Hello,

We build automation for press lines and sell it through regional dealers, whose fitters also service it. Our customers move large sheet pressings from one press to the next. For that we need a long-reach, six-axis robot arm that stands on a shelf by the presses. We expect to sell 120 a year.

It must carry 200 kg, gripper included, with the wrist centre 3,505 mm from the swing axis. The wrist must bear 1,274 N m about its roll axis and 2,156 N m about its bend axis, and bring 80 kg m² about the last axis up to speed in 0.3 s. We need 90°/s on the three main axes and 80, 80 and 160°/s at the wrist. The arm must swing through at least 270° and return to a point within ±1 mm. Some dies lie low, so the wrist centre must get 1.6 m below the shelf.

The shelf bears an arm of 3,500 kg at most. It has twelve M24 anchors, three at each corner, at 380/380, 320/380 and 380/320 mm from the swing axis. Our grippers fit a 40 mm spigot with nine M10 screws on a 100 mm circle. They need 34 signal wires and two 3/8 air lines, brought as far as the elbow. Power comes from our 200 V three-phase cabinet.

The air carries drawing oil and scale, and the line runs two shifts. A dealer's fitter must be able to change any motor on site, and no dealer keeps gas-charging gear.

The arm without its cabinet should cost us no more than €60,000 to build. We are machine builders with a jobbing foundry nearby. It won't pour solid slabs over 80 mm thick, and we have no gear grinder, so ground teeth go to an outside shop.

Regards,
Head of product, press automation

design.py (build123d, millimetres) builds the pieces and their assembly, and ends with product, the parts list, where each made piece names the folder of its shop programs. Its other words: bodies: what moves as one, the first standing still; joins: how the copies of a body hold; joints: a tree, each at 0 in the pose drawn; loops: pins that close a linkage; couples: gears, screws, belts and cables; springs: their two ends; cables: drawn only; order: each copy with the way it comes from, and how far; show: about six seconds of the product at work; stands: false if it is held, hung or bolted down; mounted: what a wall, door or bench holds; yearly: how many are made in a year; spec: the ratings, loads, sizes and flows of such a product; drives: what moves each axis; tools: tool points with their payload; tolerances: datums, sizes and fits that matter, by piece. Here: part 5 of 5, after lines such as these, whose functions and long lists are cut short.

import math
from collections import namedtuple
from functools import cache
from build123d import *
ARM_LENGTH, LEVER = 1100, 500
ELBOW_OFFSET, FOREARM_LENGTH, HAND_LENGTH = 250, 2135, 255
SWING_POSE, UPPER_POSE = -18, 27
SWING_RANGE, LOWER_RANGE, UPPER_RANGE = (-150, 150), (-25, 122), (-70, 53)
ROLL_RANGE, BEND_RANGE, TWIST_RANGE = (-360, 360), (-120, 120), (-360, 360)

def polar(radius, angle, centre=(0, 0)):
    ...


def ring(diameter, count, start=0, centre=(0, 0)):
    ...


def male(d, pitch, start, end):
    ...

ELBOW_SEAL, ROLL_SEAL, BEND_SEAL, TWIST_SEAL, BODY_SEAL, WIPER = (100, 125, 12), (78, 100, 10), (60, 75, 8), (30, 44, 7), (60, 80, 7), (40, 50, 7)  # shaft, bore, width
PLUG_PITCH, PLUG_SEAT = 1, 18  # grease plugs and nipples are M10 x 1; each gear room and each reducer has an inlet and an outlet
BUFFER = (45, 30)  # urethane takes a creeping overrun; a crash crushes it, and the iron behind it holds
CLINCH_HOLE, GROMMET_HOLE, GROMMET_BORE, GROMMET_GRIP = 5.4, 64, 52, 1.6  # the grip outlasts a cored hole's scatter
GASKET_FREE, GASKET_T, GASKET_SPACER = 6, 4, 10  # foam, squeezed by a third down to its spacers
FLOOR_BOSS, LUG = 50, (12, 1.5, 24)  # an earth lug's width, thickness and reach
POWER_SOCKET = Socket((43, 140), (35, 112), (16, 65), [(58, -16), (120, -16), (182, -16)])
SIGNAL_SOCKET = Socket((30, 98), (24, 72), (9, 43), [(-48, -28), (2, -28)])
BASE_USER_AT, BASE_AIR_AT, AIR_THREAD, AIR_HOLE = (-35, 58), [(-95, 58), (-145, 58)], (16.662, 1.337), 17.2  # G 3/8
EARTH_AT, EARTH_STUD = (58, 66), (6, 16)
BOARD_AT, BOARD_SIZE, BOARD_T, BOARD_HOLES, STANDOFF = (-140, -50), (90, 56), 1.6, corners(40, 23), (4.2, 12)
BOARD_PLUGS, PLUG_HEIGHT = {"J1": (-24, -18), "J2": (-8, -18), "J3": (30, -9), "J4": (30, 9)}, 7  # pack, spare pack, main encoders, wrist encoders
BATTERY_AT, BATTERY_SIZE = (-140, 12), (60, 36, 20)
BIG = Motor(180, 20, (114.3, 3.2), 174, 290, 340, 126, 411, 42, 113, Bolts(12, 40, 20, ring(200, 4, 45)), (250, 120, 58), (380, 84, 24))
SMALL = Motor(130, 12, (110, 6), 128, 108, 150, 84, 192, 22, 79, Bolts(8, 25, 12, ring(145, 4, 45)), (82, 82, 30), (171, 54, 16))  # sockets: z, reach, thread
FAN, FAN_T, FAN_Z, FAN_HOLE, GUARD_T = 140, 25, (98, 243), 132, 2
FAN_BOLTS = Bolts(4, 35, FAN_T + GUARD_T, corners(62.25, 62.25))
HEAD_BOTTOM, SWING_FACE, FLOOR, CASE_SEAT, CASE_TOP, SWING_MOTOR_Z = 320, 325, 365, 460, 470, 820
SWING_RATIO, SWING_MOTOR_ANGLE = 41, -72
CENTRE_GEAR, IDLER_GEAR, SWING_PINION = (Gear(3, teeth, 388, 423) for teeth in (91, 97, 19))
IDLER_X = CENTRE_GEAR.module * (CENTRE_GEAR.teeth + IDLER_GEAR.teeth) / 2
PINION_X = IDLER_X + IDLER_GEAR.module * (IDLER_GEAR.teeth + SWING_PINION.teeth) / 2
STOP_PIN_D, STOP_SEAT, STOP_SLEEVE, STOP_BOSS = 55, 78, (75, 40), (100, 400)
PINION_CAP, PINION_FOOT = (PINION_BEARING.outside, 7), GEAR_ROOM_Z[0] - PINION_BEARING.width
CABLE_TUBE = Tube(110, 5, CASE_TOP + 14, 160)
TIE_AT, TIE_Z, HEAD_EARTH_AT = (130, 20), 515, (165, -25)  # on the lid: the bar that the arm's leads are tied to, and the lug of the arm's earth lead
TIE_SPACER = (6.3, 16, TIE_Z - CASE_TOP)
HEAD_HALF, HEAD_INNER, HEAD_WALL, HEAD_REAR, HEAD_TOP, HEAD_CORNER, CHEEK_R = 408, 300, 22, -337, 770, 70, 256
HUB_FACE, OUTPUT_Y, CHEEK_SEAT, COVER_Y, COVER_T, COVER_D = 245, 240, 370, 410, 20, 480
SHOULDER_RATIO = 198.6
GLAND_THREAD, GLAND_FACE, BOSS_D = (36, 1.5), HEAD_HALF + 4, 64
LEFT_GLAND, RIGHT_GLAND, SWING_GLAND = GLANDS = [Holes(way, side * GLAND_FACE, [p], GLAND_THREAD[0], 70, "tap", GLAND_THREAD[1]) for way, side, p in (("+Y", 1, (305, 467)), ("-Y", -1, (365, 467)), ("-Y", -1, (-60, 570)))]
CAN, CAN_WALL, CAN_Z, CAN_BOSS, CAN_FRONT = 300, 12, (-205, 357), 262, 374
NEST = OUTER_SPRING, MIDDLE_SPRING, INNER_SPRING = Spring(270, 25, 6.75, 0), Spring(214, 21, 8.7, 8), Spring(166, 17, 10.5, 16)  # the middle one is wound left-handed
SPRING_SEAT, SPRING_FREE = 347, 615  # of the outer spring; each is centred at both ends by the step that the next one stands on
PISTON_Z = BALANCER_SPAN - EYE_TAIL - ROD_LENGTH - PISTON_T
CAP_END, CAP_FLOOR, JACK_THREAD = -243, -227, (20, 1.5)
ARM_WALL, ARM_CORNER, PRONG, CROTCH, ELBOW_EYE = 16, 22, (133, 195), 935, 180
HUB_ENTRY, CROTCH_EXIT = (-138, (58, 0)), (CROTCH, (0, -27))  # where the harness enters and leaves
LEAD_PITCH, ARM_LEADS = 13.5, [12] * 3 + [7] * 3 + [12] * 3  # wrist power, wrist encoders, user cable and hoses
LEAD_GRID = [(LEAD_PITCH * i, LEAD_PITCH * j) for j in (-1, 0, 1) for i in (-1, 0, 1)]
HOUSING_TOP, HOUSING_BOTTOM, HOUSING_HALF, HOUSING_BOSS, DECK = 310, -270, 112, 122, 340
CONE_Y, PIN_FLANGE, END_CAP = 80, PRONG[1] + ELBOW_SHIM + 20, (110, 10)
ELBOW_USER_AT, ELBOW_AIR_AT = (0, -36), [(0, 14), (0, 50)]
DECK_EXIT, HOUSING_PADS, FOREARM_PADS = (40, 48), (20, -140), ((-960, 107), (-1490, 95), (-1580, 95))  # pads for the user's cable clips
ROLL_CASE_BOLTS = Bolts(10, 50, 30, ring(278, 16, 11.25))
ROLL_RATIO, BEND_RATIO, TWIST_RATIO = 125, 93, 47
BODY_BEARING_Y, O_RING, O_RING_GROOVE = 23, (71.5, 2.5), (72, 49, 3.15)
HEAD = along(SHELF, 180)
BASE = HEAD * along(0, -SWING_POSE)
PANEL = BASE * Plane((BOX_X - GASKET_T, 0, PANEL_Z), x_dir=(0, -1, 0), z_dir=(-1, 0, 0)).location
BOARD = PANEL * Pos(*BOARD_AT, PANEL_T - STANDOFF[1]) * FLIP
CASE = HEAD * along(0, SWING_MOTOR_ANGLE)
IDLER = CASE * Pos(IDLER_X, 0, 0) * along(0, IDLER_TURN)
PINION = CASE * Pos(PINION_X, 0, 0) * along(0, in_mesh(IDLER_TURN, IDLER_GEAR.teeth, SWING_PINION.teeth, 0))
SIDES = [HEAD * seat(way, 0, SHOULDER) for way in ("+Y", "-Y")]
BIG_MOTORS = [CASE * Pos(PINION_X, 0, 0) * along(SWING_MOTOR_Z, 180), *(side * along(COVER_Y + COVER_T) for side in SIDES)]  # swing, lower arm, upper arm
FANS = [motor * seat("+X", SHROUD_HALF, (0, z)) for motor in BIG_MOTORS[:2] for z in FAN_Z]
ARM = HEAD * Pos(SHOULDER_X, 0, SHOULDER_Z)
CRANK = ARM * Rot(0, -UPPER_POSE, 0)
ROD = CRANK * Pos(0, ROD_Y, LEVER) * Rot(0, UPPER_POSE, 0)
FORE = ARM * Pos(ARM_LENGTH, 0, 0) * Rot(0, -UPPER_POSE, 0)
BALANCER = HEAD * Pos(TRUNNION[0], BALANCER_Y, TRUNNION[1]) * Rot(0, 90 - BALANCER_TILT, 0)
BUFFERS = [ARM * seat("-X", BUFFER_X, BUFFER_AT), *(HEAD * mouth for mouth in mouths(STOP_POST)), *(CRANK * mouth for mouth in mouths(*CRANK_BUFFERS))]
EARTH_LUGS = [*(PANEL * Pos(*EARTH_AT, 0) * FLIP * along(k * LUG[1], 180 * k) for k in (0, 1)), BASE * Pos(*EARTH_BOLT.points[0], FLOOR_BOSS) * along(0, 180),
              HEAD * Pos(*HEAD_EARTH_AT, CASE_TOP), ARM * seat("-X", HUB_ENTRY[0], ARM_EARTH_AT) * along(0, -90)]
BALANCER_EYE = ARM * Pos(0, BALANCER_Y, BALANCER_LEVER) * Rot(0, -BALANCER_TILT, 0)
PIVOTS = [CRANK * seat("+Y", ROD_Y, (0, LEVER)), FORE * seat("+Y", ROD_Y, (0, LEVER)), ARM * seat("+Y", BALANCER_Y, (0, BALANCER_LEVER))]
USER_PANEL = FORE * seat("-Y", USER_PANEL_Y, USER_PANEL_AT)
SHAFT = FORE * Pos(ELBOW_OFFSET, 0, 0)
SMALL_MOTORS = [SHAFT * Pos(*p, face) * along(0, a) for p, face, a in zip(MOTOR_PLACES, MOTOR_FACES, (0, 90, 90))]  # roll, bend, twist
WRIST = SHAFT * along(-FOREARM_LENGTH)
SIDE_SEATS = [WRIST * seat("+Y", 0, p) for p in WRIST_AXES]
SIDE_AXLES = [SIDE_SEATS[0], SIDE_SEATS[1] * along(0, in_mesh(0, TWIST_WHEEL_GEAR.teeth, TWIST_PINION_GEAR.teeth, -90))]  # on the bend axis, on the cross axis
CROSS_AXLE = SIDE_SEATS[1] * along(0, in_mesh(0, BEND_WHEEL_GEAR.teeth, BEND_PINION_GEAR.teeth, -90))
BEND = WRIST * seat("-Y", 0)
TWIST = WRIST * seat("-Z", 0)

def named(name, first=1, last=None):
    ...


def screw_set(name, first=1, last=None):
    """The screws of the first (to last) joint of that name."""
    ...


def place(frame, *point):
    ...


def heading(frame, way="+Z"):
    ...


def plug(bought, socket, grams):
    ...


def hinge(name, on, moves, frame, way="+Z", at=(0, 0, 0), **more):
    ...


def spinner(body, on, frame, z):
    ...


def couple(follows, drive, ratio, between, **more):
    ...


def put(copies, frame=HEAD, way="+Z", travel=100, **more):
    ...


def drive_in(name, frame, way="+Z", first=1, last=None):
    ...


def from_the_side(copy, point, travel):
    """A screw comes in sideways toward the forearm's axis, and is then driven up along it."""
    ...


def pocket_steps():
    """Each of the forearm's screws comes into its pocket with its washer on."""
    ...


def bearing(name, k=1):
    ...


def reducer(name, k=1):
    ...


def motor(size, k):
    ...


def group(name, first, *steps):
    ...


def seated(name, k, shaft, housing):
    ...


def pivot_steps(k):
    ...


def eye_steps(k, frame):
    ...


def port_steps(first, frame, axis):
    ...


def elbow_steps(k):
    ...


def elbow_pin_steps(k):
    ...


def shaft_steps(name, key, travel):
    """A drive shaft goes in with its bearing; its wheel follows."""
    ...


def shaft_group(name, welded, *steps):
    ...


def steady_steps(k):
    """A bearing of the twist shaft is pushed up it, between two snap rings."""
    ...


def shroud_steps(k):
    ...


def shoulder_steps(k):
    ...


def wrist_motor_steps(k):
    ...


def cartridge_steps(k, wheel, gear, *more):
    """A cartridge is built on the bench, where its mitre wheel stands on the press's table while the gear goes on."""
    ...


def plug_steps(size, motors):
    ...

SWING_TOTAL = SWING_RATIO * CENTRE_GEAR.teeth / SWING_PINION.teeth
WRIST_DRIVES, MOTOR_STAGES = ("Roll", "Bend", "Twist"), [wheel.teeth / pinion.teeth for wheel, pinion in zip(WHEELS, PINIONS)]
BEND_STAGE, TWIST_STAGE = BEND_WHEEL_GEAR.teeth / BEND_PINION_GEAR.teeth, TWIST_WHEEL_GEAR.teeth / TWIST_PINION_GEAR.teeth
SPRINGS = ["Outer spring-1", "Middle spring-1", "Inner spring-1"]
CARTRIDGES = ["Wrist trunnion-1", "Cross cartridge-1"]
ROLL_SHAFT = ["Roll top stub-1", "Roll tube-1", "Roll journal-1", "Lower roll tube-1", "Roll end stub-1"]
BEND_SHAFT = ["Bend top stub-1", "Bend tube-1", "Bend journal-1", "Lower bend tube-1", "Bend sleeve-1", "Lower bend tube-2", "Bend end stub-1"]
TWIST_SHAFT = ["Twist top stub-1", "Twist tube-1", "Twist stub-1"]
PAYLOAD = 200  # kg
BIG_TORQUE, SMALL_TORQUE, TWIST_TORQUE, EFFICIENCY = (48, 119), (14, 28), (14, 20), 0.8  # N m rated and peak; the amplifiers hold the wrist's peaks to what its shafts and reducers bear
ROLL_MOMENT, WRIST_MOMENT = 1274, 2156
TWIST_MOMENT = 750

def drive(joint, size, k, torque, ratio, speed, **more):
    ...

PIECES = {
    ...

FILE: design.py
    "Main power plug": plug("keyed round plug, 6 poles, 150 A, motor and brake", BIG.power, 320), "Main encoder plug": plug("keyed round plug, 10 poles, encoder", BIG.signal, 70),
    "Wrist power plug": plug("keyed round plug, 6 poles, 46 A, motor and brake", SMALL.power, 140), "Wrist encoder plug": plug("keyed small round plug, 10 poles, encoder", SMALL.signal, 30),
    "Power socket": {"bought": "Han 24B bulkhead housing with Han-Modular inserts, 140 A (two 70 A contacts a phase) and 40 A, for two motors, their brakes and earth", "finish": "grey paint", "material": "aluminium", "grams": 450},
    "Signal socket": {"bought": "Han 16A bulkhead housing with a Han 25 D insert", "finish": "grey paint", "material": "aluminium", "grams": 170},
    "User socket": {"bought": "round socket JL05-2A28-21, 37 poles, with cap", "finish": "grey paint", "material": "aluminium", "grams": 130},
    "Air union": {"bought": "bulkhead air union with a G 3/8 shank, Rc 3/8 port and pipe plug", "finish": "brass", "material": "brass", "threads": male(*AIR_THREAD, (0, 0, 0), (0, 0, -16))},
    "Union nut": {"bought": "lock nut G 3/8", "finish": "brass", "material": "brass", "threads": [{**male(*AIR_THREAD, (0, 0, 0), (0, 0, 7))[0], "male": False}]},
    "Earth stud": {"bought": "STUD M{}x{}".format(*EARTH_STUD)}, "Earth nut": {"bought": f"ISO7040 M{EARTH_STUD[0]}"}, "Fan nut": {"bought": f"CLINCH M{FAN_BOLTS.size}"},
    "Earth lug": {"bought": "crimp ring lug M6 for 10 mm2", "finish": "zinc steel", "material": "copper"},
    "Gasket spacer": {"bought": f"spacer sleeve 6.4x{GASKET_SPACER}x{GASKET_T}", "finish": "zinc steel", "material": "steel"},
    "Tie spacer": {"bought": "spacer sleeve 6.4x{}x{}".format(*TIE_SPACER[1:]), "finish": "zinc steel", "material": "steel"},
    "Battery pack": {"bought": "lithium primary pack 3.6 V 5.4 Ah with protection and lead", "finish": "black plastic", "material": "plastic", "grams": 70},
    "Fan": {"bought": "fan 24 V 8 W, 140 x 25", "finish": "black plastic", "material": "plastic", "grams": 260},
    "Fan guard": {"bought": "wire fan guard 140", "finish": "zinc steel", "material": "steel", "grams": 70},
    "Grease plug": {"bought": "screw plug DIN 908 M10x1", "finish": "zinc steel", "material": "steel", "threads": male(10, PLUG_PITCH, (0, 0, 0), (0, 0, -8))},
    "Jack plug": {"bought": "screw plug DIN 908 M{}x{}".format(*JACK_THREAD), "finish": "zinc steel", "material": "steel", "threads": male(*JACK_THREAD, (0, 0, 0), (0, 0, -14))},
    "Grease nipple": {"bought": "grease nipple DIN 71412 A M10x1", "finish": "zinc steel", "material": "steel", "threads": male(10, PLUG_PITCH, (0, 0, 0), (0, 0, -5.5))},
    "Stop sleeve": {"bought": "urethane buffer sleeve for a {} pin, {} x {}".format(STOP_PIN_D, *STOP_SLEEVE), "finish": "#0f74d0 rubber", "material": "rubber"},
    "Cable gland": {"bought": "cable gland M36x1.5 with three-hole insert", "finish": "black plastic", "material": "plastic", "grams": 45, "threads": male(*GLAND_THREAD, (0, 0, 0), (0, 0, -12))},
    "Arm buffer": {"bought": "urethane buffer {} x {} with M10 stud".format(*BUFFER), "finish": "black rubber", "material": "rubber", "grams": 75, "threads": male(10, 1.5, (0, 0, 0), (0, 0, -16))},
    **{f"{name} seal": {"bought": "radial shaft seal {}x{}x{} FKM".format(*size), "finish": "black rubber", "material": "rubber FKM"}
       for name, size in (("Roll", ROLL_SEAL), ("Bend", BEND_SEAL), ("Twist", TWIST_SEAL))},  # up to 12 m/s between shafts that run against each other
    **{name: {"bought": bought, "finish": "black rubber", "material": "rubber NBR"} for name, bought in (
        *((f"{name} seal", "radial shaft seal {}x{}x{} NBR".format(*size)) for name, size in (("Elbow", ELBOW_SEAL), ("Body", BODY_SEAL))), ("Trunnion O-ring", "O-ring {}x{} NBR".format(*O_RING)),
        ("Rod wiper", "wiper seal {}x{}x{} NBR".format(*WIPER)), *((f"{name} end cap", "end cap seal {}x{} NBR".format(*size)) for name, size in (("Elbow", END_CAP), ("Pinion", PINION_CAP))),
        ("Harness clamp", f"slit nine-hole cable grommet for a {GROMMET_HOLE} hole, NBR"), ("Tube seal", f"V-ring seal for a {CABLE_TUBE.d} shaft, NBR"),
        ("Tube grommet", "push-in grommet for a 100 bore, NBR"), ("Harness grommet", f"push-in grommet for a {GROMMET_HOLE} hole, NBR"))}}

BODIES = {
    "base": ["Base-1"],
    "head": ["Head-1", "Swing reducer output-1", *screw_set("Head screw"), "Stop pin-1", "Stop sleeve-1", "Stop pin screw-1", "Idler pin-1", "Idler screw-1", "Idler inner ring-1", "Pinion outer ring-1",
             "Pinion end cap-1", "Swing gear case-1", *screw_set("Gear case screw"), "Cable tube-1", "Cable tube ring-1", *screw_set("Cable tube screw"), "Tube seal-1", *named("Tube grommet", 1, 2),
             *(c for k in (1, 2, 3) for c in motor("Main", k)[:3]), *screw_set("Swing motor screw"), *screw_set("Shoulder motor screw", 1, 2),
             *named("Main power plug", 1, 3), *named("Main encoder plug", 1, 3), *named("Fan shroud", 1, 2), *named("Fan nut", 1, 16), *screw_set("Shroud screw", 1, 4),
             *named("Fan", 1, 4), *named("Fan guard", 1, 4), *screw_set("Fan screw", 1, 4), *named("Shoulder reducer case", 1, 2), *named("Shoulder cover", 1, 2), *screw_set("Cheek screw", 1, 2),
             *named("Grease plug", 1, 6), *named("Cable gland", 1, 3), "Lifting post-1", *screw_set("Post screw"), *named("Head eye bolt", 1, 2), "Left bracket-1", "Right bracket-1",
             *screw_set("Left bracket screw"), *screw_set("Right bracket screw"), *named("Ball outer ring", 1, 2), "Arm buffer-2", "Harness bar-2", *named("Tie spacer", 1, 2), *screw_set("Tie screw"), "Earth lug-4", "Earth screw-2"],
    "swing input": ["Swing reducer input-1", "Centre gear-1"],
    "swing idler": ["Idler gear-1", "Idler outer ring-1", "Idler bore clip-1"],
    "swing rotor": ["Main rotor-1", "Pinion shaft-1", "Set screw-1", "Pinion inner ring-1"],
    "lower rotor": ["Main rotor-2", "Shoulder reducer input-1"],
    "upper rotor": ["Main rotor-3", "Shoulder reducer input-2"],
    "balancer": ["Balancer tube-1", "Balancer head-1", *named("Balancer trunnion", 1, 2), *named("Ball inner ring", 1, 2), *named("Bronze bush", 1, 2), "Rod wiper-1", "Balancer cap-1", "Jack plug-1", *SPRINGS],
    "balancer rod": ["Balancer rod-1", "Balancer piston-1", "Piston screw-1", "Eye stud-1", "Balancer eye-1", "Eye outer ring-3", "Grease nipple-3"],
    "lower arm": ["Lower arm-1", "Shoulder reducer output-1", *screw_set("Hub screw"), "Hub outer ring-1", "Arm hatch-1", *screw_set("Hatch screw"), "Arm eye bolt-1", "Arm buffer-1", *named("Harness clamp", 1, 2),
                  "Earth lug-5", "Earth screw-3", "Eye pin-3", "Eye sleeve-3", "Eye screw-3", "Eye inner ring-3", *named("Grease nipple", 4, 5),
                  *named("Elbow pin", 1, 2), *named("Elbow shim", 1, 2), *screw_set("Elbow screw", 1, 2), *named("Elbow inner ring", 1, 2)],
    "crank": ["Crank-1", "Shoulder reducer output-2", *screw_set("Hub screw", 2), "Hub inner ring-1", "Right weight-1", "Left weight-1", *screw_set("Weight screw"),
              "Eye pin-1", "Eye sleeve-1", "Eye screw-1", "Eye inner ring-1", *named("Arm buffer", 3, 6)],
    "link rod": ["Link rod-1", *named("Eye outer ring", 1, 2), *named("Rod clip", 1, 2), *named("Grease nipple", 1, 2)],

    "forearm": ["Elbow housing-1", *named("Elbow outer ring", 1, 2), *named("Elbow seal", 1, 2), *named("Elbow end cap", 1, 2), "Harness grommet-1", "Eye pin-2", "Eye sleeve-2", "Eye screw-2", "Eye inner ring-2",
                "User panel-1", *screw_set("User panel screw"), "User socket-2", *screw_set("User socket screw"), *named("Air union", 3, 4), *named("Union nut", 3, 4), "Extension tube-1", "Forearm-1", *screw_set("Extension screw"), *screw_set("Tube screw"),
                *named("Tube washer", 1, 8), *named("Tube dowel", 1, 2), "Wrist gear case-1", *screw_set("Wrist case screw"), "Motor plate-1", *screw_set("Motor plate screw"), *named("Cover dowel", 1, 2), "Motor spacer-1", *named("Grease plug", 7, 8),
                *(c for k in (1, 2, 3) for c in motor("Wrist", k)[:3]), *screw_set("Wrist motor screw", 1, 2), *screw_set("Twist motor screw"), *named("Wrist power plug", 1, 3),
                *named("Wrist encoder plug", 1, 3), "Roll top outer ring-1", "Roll mid outer ring-1", "Roll seal-1", "Roll reducer case-1", *screw_set("Roll case screw"), *named("Grease plug", 14, 15)],
    **{f"{name.lower()} rotor": [f"Wrist rotor-{k}", f"{name} pinion-1", f"Pinion washer-{k}", f"Pinion screw-{k}"] for k, name in enumerate(WRIST_DRIVES, 1)},
    "roll shaft": ["Roll tube-1", "Roll top stub-1", "Roll end stub-1", "Roll journal-1", "Roll wheel-1", "Key 8-1", "Roll top inner ring-1", "Roll mid inner ring-1",
                   "Bend top outer ring-1", "Bend seal-1", "Lower roll tube-1", "Bend steady outer ring-1", "Roll reducer input-1"],
    "bend shaft": ["Bend tube-1", "Bend top stub-1", "Bend end stub-1", "Bend wheel-1", "Key 8-2", "Bend steady inner ring-1", "Bend snap ring-1", "Bend top inner ring-1", "Bend mitre pinion-1",
                   "Neck shim-1", "Neck inner ring-1", "Sleeve outer ring-3", "Twist top outer ring-1", "Twist seal-1", "Bend journal-1", "Bend sleeve-1", *named("Lower bend tube", 1, 2),
                   *named("Twist steady outer ring", 1, 2)],
    "twist shaft": ["Twist tube-1", "Twist top stub-1", "Twist stub-1", "Twist wheel-1", "Key 6-1", *named("Twist steady inner ring", 1, 2), "Twist top inner ring-1", "Neck mitre pinion-1",
                    *named("Twist snap ring", 1, 4), "Sleeve shim-1", "Sleeve inner ring-3"],
    "fork": ["Wrist fork-1", "Roll reducer output-1", *screw_set("Fork screw"), "Neck outer ring-1", *CARTRIDGES, "Trunnion O-ring-1", *named("Trunnion shim", 1, 2),
             *named("Needle bearing", 1, 2), *named("Trunnion clip", 1, 2), *screw_set("Trunnion screw", 1, 2),
             *named("Sleeve outer ring", 1, 2), *named("Cross outer ring", 1, 3), "Side cover-1", *screw_set("Side cover screw"), *named("Cover dowel", 3, 4),
             "Bend reducer case-1", "Drum cover-1", *screw_set("Drum screw"), *named("Grease plug", 9, 12), *named("Grease plug", 16, 17)],
    "bend cross": ["Cross shaft-1", "Bend mitre wheel-1", "Bend side pinion-1", *named("Key 5", 1, 2), *named("Cross shim", 1, 2), *named("Cross inner ring", 2, 3)],
    "bend input": ["Bend input shaft-1", "Bend side wheel-1", "Long key-1", "Cross inner ring-1", "Bend reducer input-1"],
    "twist cross": ["Neck mitre wheel-1", "Twist side pinion-1", "Key 8-4", "Sleeve inner ring-2"],
    "twist sleeve": ["Stem mitre wheel-1", "Twist side wheel-1", "Key 8-3", "Sleeve inner ring-1"],
    "hand": ["Bend body-1", "Bend reducer output-1", *screw_set("Bend body screw"), "Body bearing-1", "Body seal-1", "Stem outer ring-1", "Stem retainer-1", *screw_set("Retainer screw"),
             "Twist reducer case-1", "Fixed flange-1", *screw_set("Fixed flange screw"), *named("Grease plug", 18, 21)],
    "twist input": ["Stem mitre pinion-1", "Stem shim-1", "Stem inner ring-1", "Twist reducer input-1"],
    "flange": ["Tool flange-1", "Twist reducer output-1", "Flange dowel-1", *screw_set("Tool flange screw")]}

# The outer rings of the wrist's side shafts and under the swing pinion slide into their bores, and the trunnion into its bearing, so that cover, shafts, cartridges and motor come off
# The faces that close a grease room (swing gear case, shoulder covers, motor plate, drum and side covers, reducer flanges) get liquid gasket
JOINS = [
    *([part, "Connector panel-1", "press"] for part in (*named("Standoff", 1, 4), "Earth stud-1")), *([f"Fan nut-{k}", f"Fan shroud-{(k + 7) // 8}", "press"] for k in range(1, 17)),  # self-clinching
    *([part, "Cable tube-1", "press"] for part in ("Tube seal-1", *named("Tube grommet", 1, 2))),
    *([clamp, "Lower arm-1", "press"] for clamp in named("Harness clamp", 1, 2)), ["Harness grommet-1", "Elbow housing-1", "press"], ["Stop sleeve-1", "Stop pin-1", "press"],
    *([f"Needle bearing-{k}", cartridge, "press"] for k, cartridge in enumerate(CARTRIDGES, 1)),
    ["Centre gear-1", "Swing reducer input-1", "press"], ["Pinion end cap-1", "Head-1", "press"], ["Flange dowel-1", "Twist reducer output-1", "press"],
    *([f"Cover dowel-{k}", host, "press"] for k, host in enumerate(2 * ["Wrist gear case-1"] + 2 * ["Wrist fork-1"], 1)),
    ["Tube dowel-1", "Elbow housing-1", "press"], ["Tube dowel-2", "Extension tube-1", "press"],
    ["Idler outer ring-1", "Idler gear-1", "press"], ["Pinion inner ring-1", "Pinion shaft-1", "press"], ["Hub inner ring-1", "Crank-1", "press"],
    *([f"Eye outer ring-{k}", eye, "press"] for k, eye in enumerate(("Link rod-1", "Link rod-1", "Balancer eye-1"), 1)),
    *([f"Eye sleeve-{k}", fork, "press"] for k, fork in enumerate(("Crank-1", "Elbow housing-1", "Lower arm-1"), 1)),
    *([part, "Elbow housing-1", "press"] for name in ("Elbow outer ring", "Elbow seal", "Elbow end cap") for part in named(name, 1, 2)),
    ["Ball outer ring-1", "Left bracket-1", "press"], ["Ball outer ring-2", "Right bracket-1", "press"], *([part, "Balancer head-1", "press"] for part in (*named("Bronze bush", 1, 2), "Rod wiper-1")),
    *([part, "Balancer tube-1", "weld"] for part in ("Balancer head-1", "Balancer cap-1", *named("Balancer trunnion", 1, 2))), ["Cable tube ring-1", "Cable tube-1", "weld"],  # MAG fillets
    *([a, b, "weld"] for shaft in (ROLL_SHAFT, BEND_SHAFT, TWIST_SHAFT) for a, b in zip(shaft, shaft[1:])),  # TIG, dressed flush; the butt welds are made over a copper mandrel, which keeps the bore clear
    ["Bend steady inner ring-1", "Bend journal-1", "press"],
    ["Roll seal-1", "Wrist gear case-1", "press"], ["Bend seal-1", "Roll top stub-1", "press"], ["Twist seal-1", "Bend top stub-1", "press"],
    ["Roll wheel-1", "Roll top stub-1", "press"], ["Bend wheel-1", "Bend top stub-1", "press"], ["Twist wheel-1", "Twist top stub-1", "press"],
    *seated("Roll top", 1, "Roll top stub-1", "Wrist gear case-1"), *seated("Roll mid", 1, "Roll journal-1", "Extension tube-1"), *seated("Bend top", 1, "Bend top stub-1", "Roll top stub-1"),
    *seated("Twist top", 1, "Twist top stub-1", "Bend top stub-1"), *seated("Neck", 1, "Bend mitre pinion-1", "Wrist fork-1"),
    *seated("Sleeve", 1, "Stem mitre wheel-1", "Wrist trunnion-1"), *seated("Sleeve", 2, "Neck mitre wheel-1", "Cross cartridge-1"), *seated("Sleeve", 3, "Neck mitre pinion-1", "Bend mitre pinion-1"),
    ["Cross inner ring-1", "Bend input shaft-1", "press"], *([part, "Cross shaft-1", "press"] for part in named("Cross inner ring", 2, 3)),
    ["Body bearing-1", "Bend body-1", "press"], ["Body seal-1", "Bend body-1", "press"], *seated("Stem", 1, "Stem mitre pinion-1", "Bend body-1"),
    ["Bend mitre wheel-1", "Cross shaft-1", "press"], ["Bend side pinion-1", "Cross shaft-1", "press"], ["Bend side wheel-1", "Bend input shaft-1", "press"],
    ["Twist side pinion-1", "Neck mitre wheel-1", "press"], ["Twist side wheel-1", "Stem mitre wheel-1", "press"]]

ORDER = [
    {"put": ["Base-1"]}, put(["Harness bar-1", "Earth lug-3"], travel=20), drive_in("Bar screw", HEAD), drive_in("Earth screw", HEAD),
    put(reducer("Swing"), travel=160), drive_in("Swing case screw", HEAD), put("Grease plug-13", BASE, "-Y", 12), put("Stop block-1", travel=20), drive_in("Stop screw", HEAD),
    group("panel", "Connector panel-1", put([*named("Standoff", 1, 4), "Earth stud-1"], PANEL, "+Z", 20), *(put(lug, PANEL, "-Z", 15) for lug in named("Earth lug", 1, 2)), put("Earth nut-1", PANEL, "-Z", 15),
          put([*named("Power socket", 1, 3), *named("Signal socket", 1, 2), "User socket-1", *named("Air union", 1, 2)], PANEL, "+Z", 30), put(named("Union nut", 1, 2), PANEL, "-Z", 15),
          drive_in("Socket screw", PANEL), put(["Battery board-1", "Battery pack-1"], PANEL, "-Z", 20), drive_in("Board screw", PANEL, "-Z"), drive_in("Battery screw", PANEL, "-Z")),
    put("Panel gasket-1", PANEL, "+Z", 20), put(named("Gasket spacer", 1, 8), PANEL, "+Z", 10), put("@panel", PANEL, "+Z", 50), drive_in("Panel screw", PANEL),
    group("idler", "Idler gear-1", put(bearing("Idler"), HEAD, "-Z", 45), put("Idler bore clip-1", HEAD, "-Z", 12)),
    group("head", "Head-1", put("Stop pin-1", HEAD, "-Z", 90), put("Stop sleeve-1", HEAD, "-Z", 60), drive_in("Stop pin screw", HEAD), put(["Lifting post-1", "Arm buffer-2"], travel=20), drive_in("Post screw", HEAD, "-Z"),
          put(named("Head eye bolt", 1, 2), travel=50), put("Cable gland-1", HEAD, "+Y", 20), put(named("Cable gland", 2, 3), HEAD, "-Y", 20), put("Pinion end cap-1", HEAD, "-Z", 15),
          {"put": ["@idler"], "path": [[0, 0, 9], [IDLER_X * v for v in heading(CASE, "-X")], [0, 0, 650]]}, put("Idler pin-1", travel=100), drive_in("Idler screw", HEAD, "-Z")),
    put("@head", travel=200), drive_in("Head screw", HEAD), put("Centre gear-1", travel=90),
    group("pinion", "Pinion shaft-1", put(bearing("Pinion"), HEAD, "-Z", 25)),
    group("cable tube", "Cable tube-1", put("Cable tube ring-1", travel=20), put("Tube grommet-1", travel=25), put("Tube grommet-2", HEAD, "-Z", 25)),
    group("gear case", "Swing gear case-1", put("@cable tube", travel=335), drive_in("Cable tube screw", HEAD), put("Tube seal-1", HEAD, "-Z", 290), put(named("Grease plug", 1, 2), travel=15)),
    put("@gear case", travel=880), drive_in("Gear case screw", HEAD), put([*named("Tie spacer", 1, 2), "Earth lug-4"], travel=20), drive_in("Earth screw", HEAD, "+Z", 2),
    put("Harness bar-2", travel=20), drive_in("Tie screw", HEAD),
    group("swing motor", motor("Main", 1), put("@pinion", HEAD, "-Z", 120), put("Set screw-1", PINION, "+Y", 15)), put("@swing motor", travel=490), drive_in("Swing motor screw", HEAD), *shroud_steps(1),
    # The springs are pressed in ahead of the piston before the cap is welded on; the jack screw then holds the rod out while its eye is pinned
    group("spring rod", "Balancer rod-1", put("Eye stud-1", BALANCER, "+Z", 45), put("Balancer eye-1", BALANCER, "+Z", 45), *eye_steps(3, BALANCER_EYE)),
    group("balancer", "Balancer tube-1", put("Balancer head-1", BALANCER, "+Z", 110), put("Balancer trunnion-1", HEAD, "+Y", 20), put("Balancer trunnion-2", HEAD, "-Y", 20),
          put("Bronze bush-1", BALANCER, "-Z", 520), put("Bronze bush-2", BALANCER, "+Z", 55), put("Rod wiper-1", BALANCER, "+Z", 15), put("@spring rod", BALANCER, "+Z", 390),
          put(SPRINGS, BALANCER, "-Z", 570), put("Balancer piston-1", BALANCER, "-Z", 230), drive_in("Piston screw", BALANCER, "-Z"), put("Balancer cap-1", BALANCER, "-Z", 20), put("Jack plug-1", BALANCER, "-Z", 20)),
    group("crank", "Crank-1", put(bearing("Hub"), HEAD, "+Y", 30), *(put(f"Arm buffer-{k}", BUFFERS[k - 1], "+Z", 20) for k in (3, 4, 5, 6))),
    group("shoulder", "Lower arm-1", put(["Arm hatch-1", "Arm eye bolt-1"], travel=40), drive_in("Hatch screw", HEAD), put(["Arm buffer-1", "Harness clamp-1", "Earth lug-5"], HEAD, "-X", 25),
          drive_in("Earth screw", HEAD, "-X", 3), put("Harness clamp-2", HEAD, "+X", 25), put("@balancer", BALANCER, "-Z", 150), *pivot_steps(3), put("@crank", HEAD, "-Y", 260)),
    put("@shoulder", travel=600), *shoulder_steps(1), *shoulder_steps(2), *shroud_steps(2),
    group("left bracket", "Left bracket-1", put(bearing("Ball", 1), HEAD, "-Y", 35)),
    {"put": ["@left bracket"], "path": [[38 * v for v in heading(HEAD, "+Y")], [0, 0, 300]]}, drive_in("Left bracket screw", HEAD),
    group("right bracket", "Right bracket-1", put(bearing("Ball", 2), HEAD, "+Y", 35)), put("@right bracket", HEAD, "-Y", 45), drive_in("Right bracket screw", HEAD),
    shaft_group("roll shaft", ROLL_SHAFT, put(bearing("Roll top"), SHAFT, "-Z", 2230)),
    shaft_group("bend shaft", BEND_SHAFT, put(bearing("Bend top"), SHAFT, "-Z", 2340), put(bearing("Bend steady"), SHAFT, "-Z", 1320), put("Bend snap ring-1", SHAFT, "-Z", 1320)),
    shaft_group("twist shaft", TWIST_SHAFT, put(bearing("Twist top"), SHAFT, "-Z", 2410), *steady_steps(1), *steady_steps(2)),
    group("cross shaft", "Cross shaft-1", put("Key 5-1", CROSS_AXLE, "+X", 8), put("Bend mitre wheel-1", WRIST, "-Y", 30), put("Cross shim-1", WRIST, "-Y", 15), put(bearing("Cross", 3), WRIST, "-Y", 15)),
    group("neck pinions", "Neck mitre pinion-1", put("Sleeve shim-1", WRIST, "+Z", 70), put(bearing("Sleeve", 3), WRIST, "+Z", 70), put("Bend mitre pinion-1", WRIST, "+Z", 70),
          put("Neck shim-1", WRIST, "+Z", 65), put(bearing("Neck"), WRIST, "+Z", 65)),
    group("stem pinion", "Stem mitre pinion-1", put("Stem shim-1", TWIST, "+Z", 130), put(bearing("Stem"), TWIST, "+Z", 130)),
    group("twist reducer", reducer("Twist"), put("Flange dowel-1", TWIST, "+Z", 15)),
    group("hand", "Bend body-1", put("Body bearing-1", WRIST, "+Y", 25), put("Body seal-1", WRIST, "+Y", 15), put("@stem pinion", TWIST, "+Z", 170), put("Stem retainer-1", TWIST, "+Z", 110), drive_in("Retainer screw", TWIST),
          put("@twist reducer", TWIST, "+Z", 50), put("Fixed flange-1", TWIST, "+Z", 50), drive_in("Fixed flange screw", TWIST),
          put("Tool flange-1", TWIST, "+Z", 30), drive_in("Tool flange screw", TWIST), *port_steps(18, WRIST, "X"), *port_steps(20, TWIST, "Y")),
    group("input shaft", "Bend input shaft-1", put("Long key-1", SIDE_AXLES[0], "+X", 8), put("Bend side wheel-1", WRIST, "+Y", 50), put(bearing("Cross", 1), WRIST, "+Y", 15)),
    group("wrist", "Wrist fork-1", put("@hand", TWIST, "+Z", 280), put(reducer("Bend"), BEND, "+Z", 70), drive_in("Bend body screw", BEND), put("Drum cover-1", BEND, "+Z", 50), drive_in("Drum screw", BEND),
          put(named("Grease plug", 9, 10), BEND, "+Z", 15), put("@cross shaft", WRIST, "+Y", 170),
          *cartridge_steps(2, "Neck mitre wheel-1", "Twist side pinion-1"), *cartridge_steps(1, "Stem mitre wheel-1", "Twist side wheel-1", put("Trunnion O-ring-1", WRIST, "-Y", 40)),
          put("Key 5-2", CROSS_AXLE, "+X", 8), put("Bend side pinion-1", WRIST, "+Y", 35), put("Cross shim-2", WRIST, "+Y", 15), put(bearing("Cross", 2), WRIST, "+Y", 15), put("@input shaft", WRIST, "+Y", 290),
          put(named("Cover dowel", 3, 4), WRIST, "+Y", 15), put("Side cover-1", WRIST, "+Y", 30), drive_in("Side cover screw", WRIST, "+Y"), put(named("Grease plug", 11, 12), WRIST, "+Y", 15),
          put("@neck pinions", WRIST, "+Z", 120), put(reducer("Roll"), WRIST, "+Z", 50), drive_in("Fork screw", WRIST), *port_steps(14, WRIST, "X"), *port_steps(16, WRIST, "X")),
    group("user panel", "User panel-1", put(["User socket-2", *named("Air union", 3, 4)], USER_PANEL, "+Z", 25), put(named("Union nut", 3, 4), USER_PANEL, "-Z", 15),
          drive_in("User socket screw", USER_PANEL)),
    group("extension", "Extension tube-1", put(bearing("Roll mid"), SHAFT, "-Z", 35), put("Tube dowel-2", SHAFT, "-Z", 20)),
    group("forearm", "Elbow housing-1", *elbow_steps(1), *elbow_steps(2), put("Harness grommet-1", FORE, "+Z", 25),
          put("Tube dowel-1", SHAFT, "-Z", 20), put("@extension", SHAFT, "-Z", 20), put(screw_set("Extension screw"), SHAFT, "-Z", 400), put("Forearm-1", SHAFT, "-Z", 20), *pocket_steps(),
          put("Wrist gear case-1", SHAFT, "+Z", 30), drive_in("Wrist case screw", SHAFT), put("Roll seal-1", SHAFT, "+Z", 110),
          *shaft_steps("Roll", "Key 8-1", 2300), *shaft_steps("Bend", "Key 8-2", 2400), *shaft_steps("Twist", "Key 6-1", 2460),
          put(named("Cover dowel", 1, 2), SHAFT, "+Z", 15), put("Motor plate-1", SHAFT, "+Z", 20), drive_in("Motor plate screw", SHAFT), put(["Motor spacer-1", *named("Grease plug", 7, 8)], SHAFT, "+Z", 15),
          *wrist_motor_steps(1), *wrist_motor_steps(2), drive_in("Wrist motor screw", SHAFT, "+Z", 1, 2), *wrist_motor_steps(3), drive_in("Twist motor screw", SHAFT),
          put("@wrist", SHAFT, "-Z", 220), *(from_the_side(screw, p, 85) for screw, p in zip(screw_set("Roll case screw"), ROLL_CASE_BOLTS.points)),
          put("@user panel", USER_PANEL, "+Z", 25), drive_in("User panel screw", USER_PANEL)),
    put("@forearm", ARM, "+X", 300), *elbow_pin_steps(1), *elbow_pin_steps(2),
    group("link rod", "Link rod-1", *eye_steps(1, ROD), *eye_steps(2, ROD), put(named("Rod clip", 1, 2), ROD, "+Y", 15)),
    {"put": ["@link rod"], "path": [[140 * v for v in heading(CRANK)], [400 * v for v in heading(CRANK, "+Y")]]}, *pivot_steps(1), *pivot_steps(2),
    put("Left weight-1", CRANK, "+Y", 100), put("Right weight-1", CRANK, "-Y", 30), drive_in("Weight screw", CRANK, "-Y"), *plug_steps("Main", BIG_MOTORS), *plug_steps("Wrist", SMALL_MOTORS)]


def passes(body, frame, point, way):
    return [body, place(frame, *point), heading(frame, way)]


def cable(d, finish, *through):
    return {"d": d, "finish": finish, "through": list(through)}


def riser(socket, offset, lane):
    """From behind a socket of the base's panel, up one lane of the cable tube into the head."""
    u, v = socket[0] + offset[0], socket[1] + offset[1]
    x, y = LANES[lane]
    turned = polar(math.hypot(x, y), math.degrees(math.atan2(y, x)) + SWING_POSE)
    return [passes("base", PANEL, (u, v, -12), "-Z"), passes("base", BASE, (-330, -0.75 * u, 84 + 0.5 * v), (1, 0.0015 * u, -0.2)),
            passes("base", BASE, (turned[0] - 90, turned[1] - 0.12 * u, 76 + 0.3 * v), "+X"), passes("base", HEAD, (x, y, 165), "+Z"), passes("head", HEAD, (x, y, CASE_TOP + 14), "+Z")]


def at_plug(body, frame, socket, length):
    return passes(body, frame, (-socket[1] - length, 0, socket[0]), "+X")


def to_swing_motor(k):
    """Through one of the three holes of the gland beside the pedestal."""
    (x, z), (dx, dz) = SWING_GLAND.points[0], ((5, 0), (-8, -4), (-7, 6))[k]
    return [passes("head", HEAD, (2 - 20 * k, -125, 570 - 8 * k), (-0.2, -1, 0.1)), *(passes("head", HEAD, (x + dx, y, z + dz), "-Y") for y in (-340, -GLAND_FACE - 26))]


def swing_lead(socket, length, k):
    return [*to_swing_motor(k), passes("head", CASE, (PINION_X + 110, -150 - 16 * k, 700), (1, 0.5, 1.4)),
            passes("head", BIG_MOTORS[0], (-285, 22 * k, socket[0] - 120), "+Z"), at_plug("head", BIG_MOTORS[0], socket, length)]


def through_gland(side, offset):
    (x, z), (dx, dz), way = (LEFT_GLAND if side > 0 else RIGHT_GLAND).points[0], offset, (0, side, 0)
    return [passes("head", HEAD, (110 + 2 * dx, side * 140, 552 + 2 * dz), (1, side, -0.2)), passes("head", HEAD, (x + dx, side * 275, z + dz), way),
            passes("head", HEAD, (x + dx, side * (HEAD_HALF + 30), z + dz), way), passes("head", HEAD, (x - 12 + 1.5 * dx, side * (610 - 1.5 * dz), 535 + 1.5 * dz), (-0.15, side * 0.7, 0.7))]


def shoulder_leads(k, side, power, signal, lanes):
    return [cable(POWER_D[0], HARNESS, *riser(*power, lanes[0]), *through_gland(side, (-5, 0)), passes("head", HEAD, (272, side * 680, 670), "+Z"), at_plug("head", BIG_MOTORS[k], BIG.power, 70)),
            cable(SIGNAL_D, HARNESS, *riser(*signal, lanes[1]), *through_gland(side, (8, -4)), passes("head", HEAD, (330, side * 775, 670), (0.2, side * 0.5, 1)), at_plug("head", BIG_MOTORS[k], BIG.signal, 42))]


def at_fan(k, side):
    return passes("head", FANS[k], (side * FAN / 2, 0, FAN_T / 2), (-side, 0, 0))


def at_board(name):
    return passes("base", BOARD, (*BOARD_PLUGS[name], BOARD_T + PLUG_HEIGHT), "-Z")


def at_lug(k, way=-1):
    return passes({3: "head", 4: "lower arm"}.get(k, "base"), EARTH_LUGS[k], (LUG[2], 0, 4), (way, 0, 0))


def slack_loop(a, b):
    """From the head's harness bar, the loop that the lower arm pays out as it rises; a and b place a lead in the bundle."""
    return [passes("head", HEAD, (x - b * way[2], y + a, z + b * way[0]), way) for (x, y, z), way in ARM_LOOP]


def up_the_arm(k):
    """One of nine leads, three by three, through the lower arm and the elbow's axis."""
    (a, b), (x, (y, _)) = LEAD_GRID[k], HUB_ENTRY
    return [*slack_loop(a, b), passes("lower arm", ARM, (x - 10, y + a, b), "+X"), passes("lower arm", ARM, (x + 26, y + a, b), "+X"),
            passes("lower arm", ARM, (60, 75 + a, b), (1, 0.15, -0.1)), passes("lower arm", ARM, (330, 95 + a, b - 55), "+X"), passes("lower arm", ARM, (640, 20 + a, b - 55), (1, -0.15, 0.05)),
            *(passes("lower arm", ARM, (CROTCH + beyond, a, b + CROTCH_EXIT[1][1]), "+X") for beyond in (-27, 7)),
            *(passes(body, frame * Pos(u, 0, v) * Rot(0, -slope, 0), (0, a, b), "+X") for body, frame, u, v, slope in ELBOW_BOW)]


def wrist_leads(k, power, signal):
    leads = []
    for j, (d, start, socket, length) in enumerate(((POWER_D[1], power, SMALL.power, 48), (SIGNAL_D, signal, SMALL.signal, 26))):
        (x, y), n = DECK_EXIT, k + 3 * j
        a, b = LEAD_PITCH * (k - 1), LEAD_PITCH * (0.5 - j)
        over = [passes("forearm", FORE, (85 + b, a - 25, 585 + 60 * j + 16 * k), (0.2, -1, 0.2)), passes("forearm", FORE, (110 + b + 15 * k, -240 - 20 * k + 40 * j, 590 + 70 * j + 20 * k), (1, -0.8, 0))] if k else \
            [passes("forearm", FORE, (8 + 40 * j, y + 25, 520 + 90 * j), "+Z")]
        leads.append(cable(d, "black rubber", *riser(*start, ARM_LANES[n]), *up_the_arm(n), passes("forearm", FORE, (x + b, y - a, DECK), "+Z"), *over, at_plug("forearm", SMALL_MOTORS[k], socket, length)))
    return leads


def user_lead(k, finish, start, end):
    return cable(ARM_LEADS[6 + k], finish, *riser(start, (0, 0), ARM_LANES[6 + k]), *up_the_arm(6 + k), passes("forearm", USER_PANEL, (end[0] - 22, end[1], -42), (0.7, 0, 0.7)), passes("forearm", USER_PANEL, (*end, -12), "+Z"))


LANES, ARM_LANES = ring(68, 11) + ring(30, 6), (1, 5, 6, 11, 12, 13, 14, 15, 16)
ELBOW_BOW = [("lower arm", ARM, ARM_LENGTH - 47, -30, 24), ("forearm", FORE, 30, 33, 49), ("forearm", FORE, 56, 110, 73)]  # the slack at the elbow, which keeps every lead at R 45 or more
ARM_LOOP = [((*TIE_AT, TIE_Z + 25), (1, 0, 0)), ((385, 30, 478), (1, 0, 0)), ((445, 38, 538), (0, 0, 1)), ((385, 46, 598), (-1, 0, 0)), ((315, 54, 668), (0, 0, 1))]
HARNESS, EARTH, POWER_D, SIGNAL_D, FAN_D, EARTH_D = "#6b6257 rubber", "#9fbf1c rubber", (18, ARM_LEADS[0]), ARM_LEADS[3], 4, 6  # the earth leads are green and yellow
X1, X2, X3 = POWER_SOCKET.places
X4, X5 = SIGNAL_SOCKET.places
# Rails, all from the controller's cabinet through the base's panel. Its stop buttons open the two contactors in series on the drive rail and drop the brakes.
#   Drives, 200 V three-phase from six amplifiers, 22 kVA in all:
#     swing, lower arm, upper arm: 55 A rated and 130 A peak each; sockets X1, X2, X3, two 70 A contacts a phase; 4 x 16 mm2 ETFE with a brake pair, to the 150 A main power plugs
#     roll, bend, twist: 17 A rated each, held to 34, 34 and 24 A at their peaks; sockets X1, X2, X3; 4 x 4 mm2 ETFE with a brake pair, to the wrist power plugs
#   Brakes, 24 V from the brake board: 1.1 A each on the main motors and 0.5 A each on the wrist motors, in their power cables; they close without current
#   Encoders, 5 V, 0.3 A each, with serial data to the axis board: socket X4 (main motors) and X5 (wrist motors), screened cables to the encoder plugs
#   Encoder backup, 3.6 V, 0.3 mA: battery pack, battery board with its diodes and hold-up capacitor, then into the encoder cables at X4 and X5
#   Fans, 24 V, 0.33 A each, from the cabinet's fan output: socket X4, one lead to each pair of fans
#   User: 34 wires of 0.5 mm2 and two 3/8 air lines, from the base's panel to the elbow's panel
#   Earth: from socket X1 to the panel's stud and on to the base, 10 mm2; each motor's frame, and with it its link, is earthed by the fourth core of its power cable;
#     the lower arm, which carries leads but no motor, has a 10 mm2 lead of its own from the head
# The mains breaker and the fuses of the 24 V and 5 V rails are in the cabinet; the backup rail has its own on the battery board.
# Inside the castings the harness is loose single cores in sleeves, tied to the harness bars and gripped at both ends of the lower arm; each sleeve is drawn as one round cable
CABLES = [
    cable(POWER_D[0], HARNESS, *riser(X1, (0, -20), 9), *swing_lead(BIG.power, 70, 0)), cable(SIGNAL_D, HARNESS, *riser(X4, (0, -24), 8), *swing_lead(BIG.signal, 42, 1)),
    *shoulder_leads(1, 1, (X2, (0, -20)), (X4, (0, -10)), (2, 3)), *shoulder_leads(2, -1, (X3, (0, -20)), (X4, (0, 4)), (10, 0)),
    cable(FAN_D, HARNESS, *riser(X4, (0, 16), 7), *to_swing_motor(2), passes("head", HEAD, (-70, -475, 660), "+Z"), passes("head", HEAD, (-50, -430, 830), (0.3, 0.4, 1)), at_fan(0, 1)),
    cable(FAN_D, HARNESS, passes("head", FANS[0], (FAN / 2, 40, FAN_T / 2), "+X"), at_fan(1, 1)),
    cable(FAN_D, HARNESS, *riser(X4, (0, 26), 4), *through_gland(1, (7, 6)), passes("head", HEAD, (330, 725, 630), (1, 0, 0.1)), passes("head", HEAD, (620, 560, 628), (1, -0.5, 0)), at_fan(2, 1)),
    cable(FAN_D, HARNESS, passes("head", FANS[2], (FAN / 2, 40, FAN_T / 2), "+X"), at_fan(3, 1)),
    *(lead for k, socket in enumerate((X1, X2, X3)) for lead in wrist_leads(k, (socket, (0, 20)), (X5, (0, 18 * (k - 1))))),
    user_lead(0, "black rubber", BASE_USER_AT, ELBOW_USER_AT), *(user_lead(k, "blue rubber", start, end) for k, (start, end) in enumerate(zip(BASE_AIR_AT, ELBOW_AIR_AT), 1)),
    cable(3, "red rubber", passes("base", PANEL, (BATTERY_AT[0] - 24, BATTERY_AT[1] - 8, -BATTERY_SIZE[2]), "-Z"), passes("base", BOARD, (-24, -36, 30), "+Y"), at_board("J1")),
    *(cable(3, "red rubber", passes("base", PANEL, (u, v - 32, -12), "-Z"), passes("base", PANEL, (u - 26, v - 36, -44), "-X"), at_board(name)) for name, (u, v) in (("J3", X4), ("J4", X5))),
    cable(EARTH_D, EARTH, passes("base", PANEL, (X1[0], X1[1] + 38, -12), "-Z"), passes("base", PANEL, (X1[0] + 50, X1[1] + 62, -44), (1, 0.5, 0)), at_lug(0)),
    cable(EARTH_D, EARTH, at_lug(1, 1), passes("base", BASE, (-420, 40, 180), (1, 0.6, -0.4)), passes("base", BASE, (-260, 155, 70), (1, 0, -0.3)), at_lug(2)),
    cable(EARTH_D, EARTH, at_lug(3, 1), *slack_loop(-34, 0)[1:], passes("lower arm", ARM, (-200, 8, 75), (1, 0, 0.6)), at_lug(4))]

product = {
    "name": "Six-axis shelf robot for press tending, 200 kg, 3.5 m reach",
    "yearly": 120,
    "pieces": PIECES,
    "bodies": BODIES,
    "joins": JOINS,
    # The controller also keeps the lower arm within FOLD_RANGE of the upper arm, and keeps the forearm off the base and its shelf; each range is given alone
    "joints": [
        hinge("swing", "base", "head", HEAD, at=(0, 0, 245), range=[a - SWING_POSE for a in SWING_RANGE]),
        hinge("lower arm", "head", "lower arm", ARM, "-Y", (0, 300, 0), range=list(LOWER_RANGE)),
        hinge("upper arm", "head", "crank", ARM, "-Y", (0, -300, 0), range=[a - UPPER_POSE for a in UPPER_RANGE]),
        hinge("elbow", "lower arm", "forearm", FORE, "-Y"),
        hinge("rod", "crank", "link rod", ROD, "-Y"),
        hinge("roll", "forearm", "fork", WRIST, at=(0, 0, 300), range=list(ROLL_RANGE)),
        hinge("bend", "fork", "hand", WRIST, "-Y", range=list(BEND_RANGE)),
        hinge("twist", "hand", "flange", TWIST, at=(0, 0, 190), range=list(TWIST_RANGE)),
        hinge("balancer", "head", "balancer", BALANCER, "-Y"),
        {"name": "balancer rod", "type": "slide", "on": "balancer", "moves": "balancer rod", "at": place(BALANCER, 0, 0, (CAN_BOSS + CAN_FRONT) / 2), "axis": heading(BALANCER), "range": [-187, 82]},
        spinner("swing input", "head", HEAD, 255), spinner("swing idler", "head", IDLER, 405), spinner("swing rotor", "head", PINION, SWING_MOTOR_Z),
        spinner("lower rotor", "head", SIDES[0], COVER_Y), spinner("upper rotor", "head", SIDES[1], COVER_Y),
        *(spinner(f"{name} rotor", "forearm", frame, 50) for name, frame in zip(("roll", "bend", "twist"), SMALL_MOTORS)),
        *(spinner(f"{name} shaft", "forearm", SHAFT, 400) for name in ("roll", "bend", "twist")),
        spinner("bend cross", "fork", SIDE_SEATS[1], 50), spinner("bend input", "fork", SIDE_SEATS[0], 50),
        spinner("twist cross", "fork", SIDE_SEATS[1], 50), spinner("twist sleeve", "fork", SIDE_SEATS[0], 50), spinner("twist input", "hand", TWIST, 80)],
    "loops": [{"between": ["link rod", "forearm"], "at": place(PIVOTS[1]), "axis": heading(PIVOTS[1])},
              {"between": ["balancer rod", "lower arm"], "at": place(PIVOTS[2]), "axis": heading(PIVOTS[2])}],
    # The wrist's shafts lie one inside the other, so rolling also turns the bend and twist trains, and bending the twist train; the controller makes up for it.
    # Each couple is given for its own joint alone
    "couples": [
        couple("swing input", "swing", -SWING_RATIO, ["Swing reducer input-1", "Swing reducer output-1"], unit=True),
        couple("swing idler", "swing input", -CENTRE_GEAR.teeth / IDLER_GEAR.teeth, ["Idler gear-1", "Centre gear-1"]),
        couple("swing rotor", "swing idler", -IDLER_GEAR.teeth / SWING_PINION.teeth, ["Pinion shaft-1", "Idler gear-1"]),
        couple("lower rotor", "lower arm", -SHOULDER_RATIO, ["Shoulder reducer input-1", "Shoulder reducer output-1"], unit=True),
        couple("upper rotor", "upper arm", SHOULDER_RATIO, ["Shoulder reducer input-2", "Shoulder reducer output-2"], unit=True),
        couple("roll shaft", "roll", ROLL_RATIO, ["Roll reducer input-1", "Roll reducer output-1"], unit=True),
        couple("bend input", "bend", -BEND_RATIO, ["Bend reducer input-1", "Bend reducer output-1"], unit=True),
        couple("bend cross", "bend input", -BEND_STAGE, ["Bend side pinion-1", "Bend side wheel-1"]),
        couple("bend shaft", "bend cross", 1, ["Bend mitre pinion-1", "Bend mitre wheel-1"], unit=True),
        couple("twist input", "twist", TWIST_RATIO, ["Twist reducer input-1", "Twist reducer output-1"], unit=True),
        couple("twist sleeve", "twist input", -1, ["Stem mitre wheel-1", "Stem mitre pinion-1"], unit=True),
        couple("twist cross", "twist sleeve", -TWIST_STAGE, ["Twist side pinion-1", "Twist side wheel-1"]),
        couple("twist shaft", "twist cross", -1, ["Neck mitre pinion-1", "Neck mitre wheel-1"], unit=True),
        *(couple(f"{name.lower()} rotor", f"{name.lower()} shaft", -stage, [f"{name} pinion-1", f"{name} wheel-1"]) for name, stage in zip(WRIST_DRIVES, MOTOR_STAGES))],
    "springs": [{"copy": copy, "from": ["balancer rod", place(BALANCER, 0, 0, PISTON_Z + spring.step)], "to": ["balancer", place(BALANCER, 0, 0, SPRING_SEAT - spring.step)]} for copy, spring in zip(SPRINGS, NEST)],
    # Arm and payload ask up to 9,800 N m of the lower arm; the balancer's springs, 96 N/mm and 6 to 31 kN, leave its drive 6,000 at most
    "drives": [drive("swing", "Main", 1, BIG_TORQUE, SWING_TOTAL, 90), drive("lower arm", "Main", 2, BIG_TORQUE, SHOULDER_RATIO, 90), drive("upper arm", "Main", 3, BIG_TORQUE, SHOULDER_RATIO, 90),
               drive("roll", "Wrist", 1, SMALL_TORQUE, MOTOR_STAGES[0] * ROLL_RATIO, 80), drive("bend", "Wrist", 2, SMALL_TORQUE, MOTOR_STAGES[1] * BEND_STAGE * BEND_RATIO, 80, **{"with": "roll"}),
               drive("twist", "Wrist", 3, TWIST_TORQUE, MOTOR_STAGES[2] * TWIST_STAGE * TWIST_RATIO, 160, **{"with": "bend"})],
    "tools": [{"on": "Tool flange-1", "at": place(TWIST, 0, 0, HAND_LENGTH), "payload_kg": PAYLOAD}],
    "cables": CABLES,  # the two blue ones are air hoses
    "order": ORDER,
    "show": [
        {"move": {"swing": -50, "lower arm": 0, "upper arm": 26, "bend": -53, "twist": 68}, "seconds": 1.3},
        {"move": {"swing": -40, "lower arm": 55, "upper arm": 8, "bend": -35, "twist": 58}, "seconds": 1},
        {"move": {"swing": 105, "lower arm": 55, "upper arm": 8, "roll": 180, "bend": 35, "twist": 93}, "seconds": 2.3},
        {"move": {"swing": 110, "lower arm": 12, "upper arm": 10, "roll": 180, "bend": 37, "twist": 88}, "seconds": 1},
        {"move": {"swing": 0, "lower arm": 0, "upper arm": 0, "roll": 0, "bend": 0, "twist": 0}, "seconds": 2.3}],
    "tolerances": {"together": [["Wrist gear case", "Motor plate"], ["Wrist fork", "Side cover"]]},  # each cover is set true to the shafts' bores, and its two dowel holes are then reamed through both
    "stands": False,
    "mounted": ["Base-1"],
    "spec": {"grams": 3100000, "volts": 200, "mates": [["Tool flange-1", "PCD 100"]],
             "loads": [{"on": "Tool flange-1", "newtons": round(9.81 * PAYLOAD), "way": [0, 0, -1], "at": place(TWIST, 0, 0, HAND_LENGTH)},
                       *({"joint": joint, "newton_metres": moment} for joint, moment in (("roll", ROLL_MOMENT), ("bend", WRIST_MOMENT), ("twist", TWIST_MOMENT)))]}}
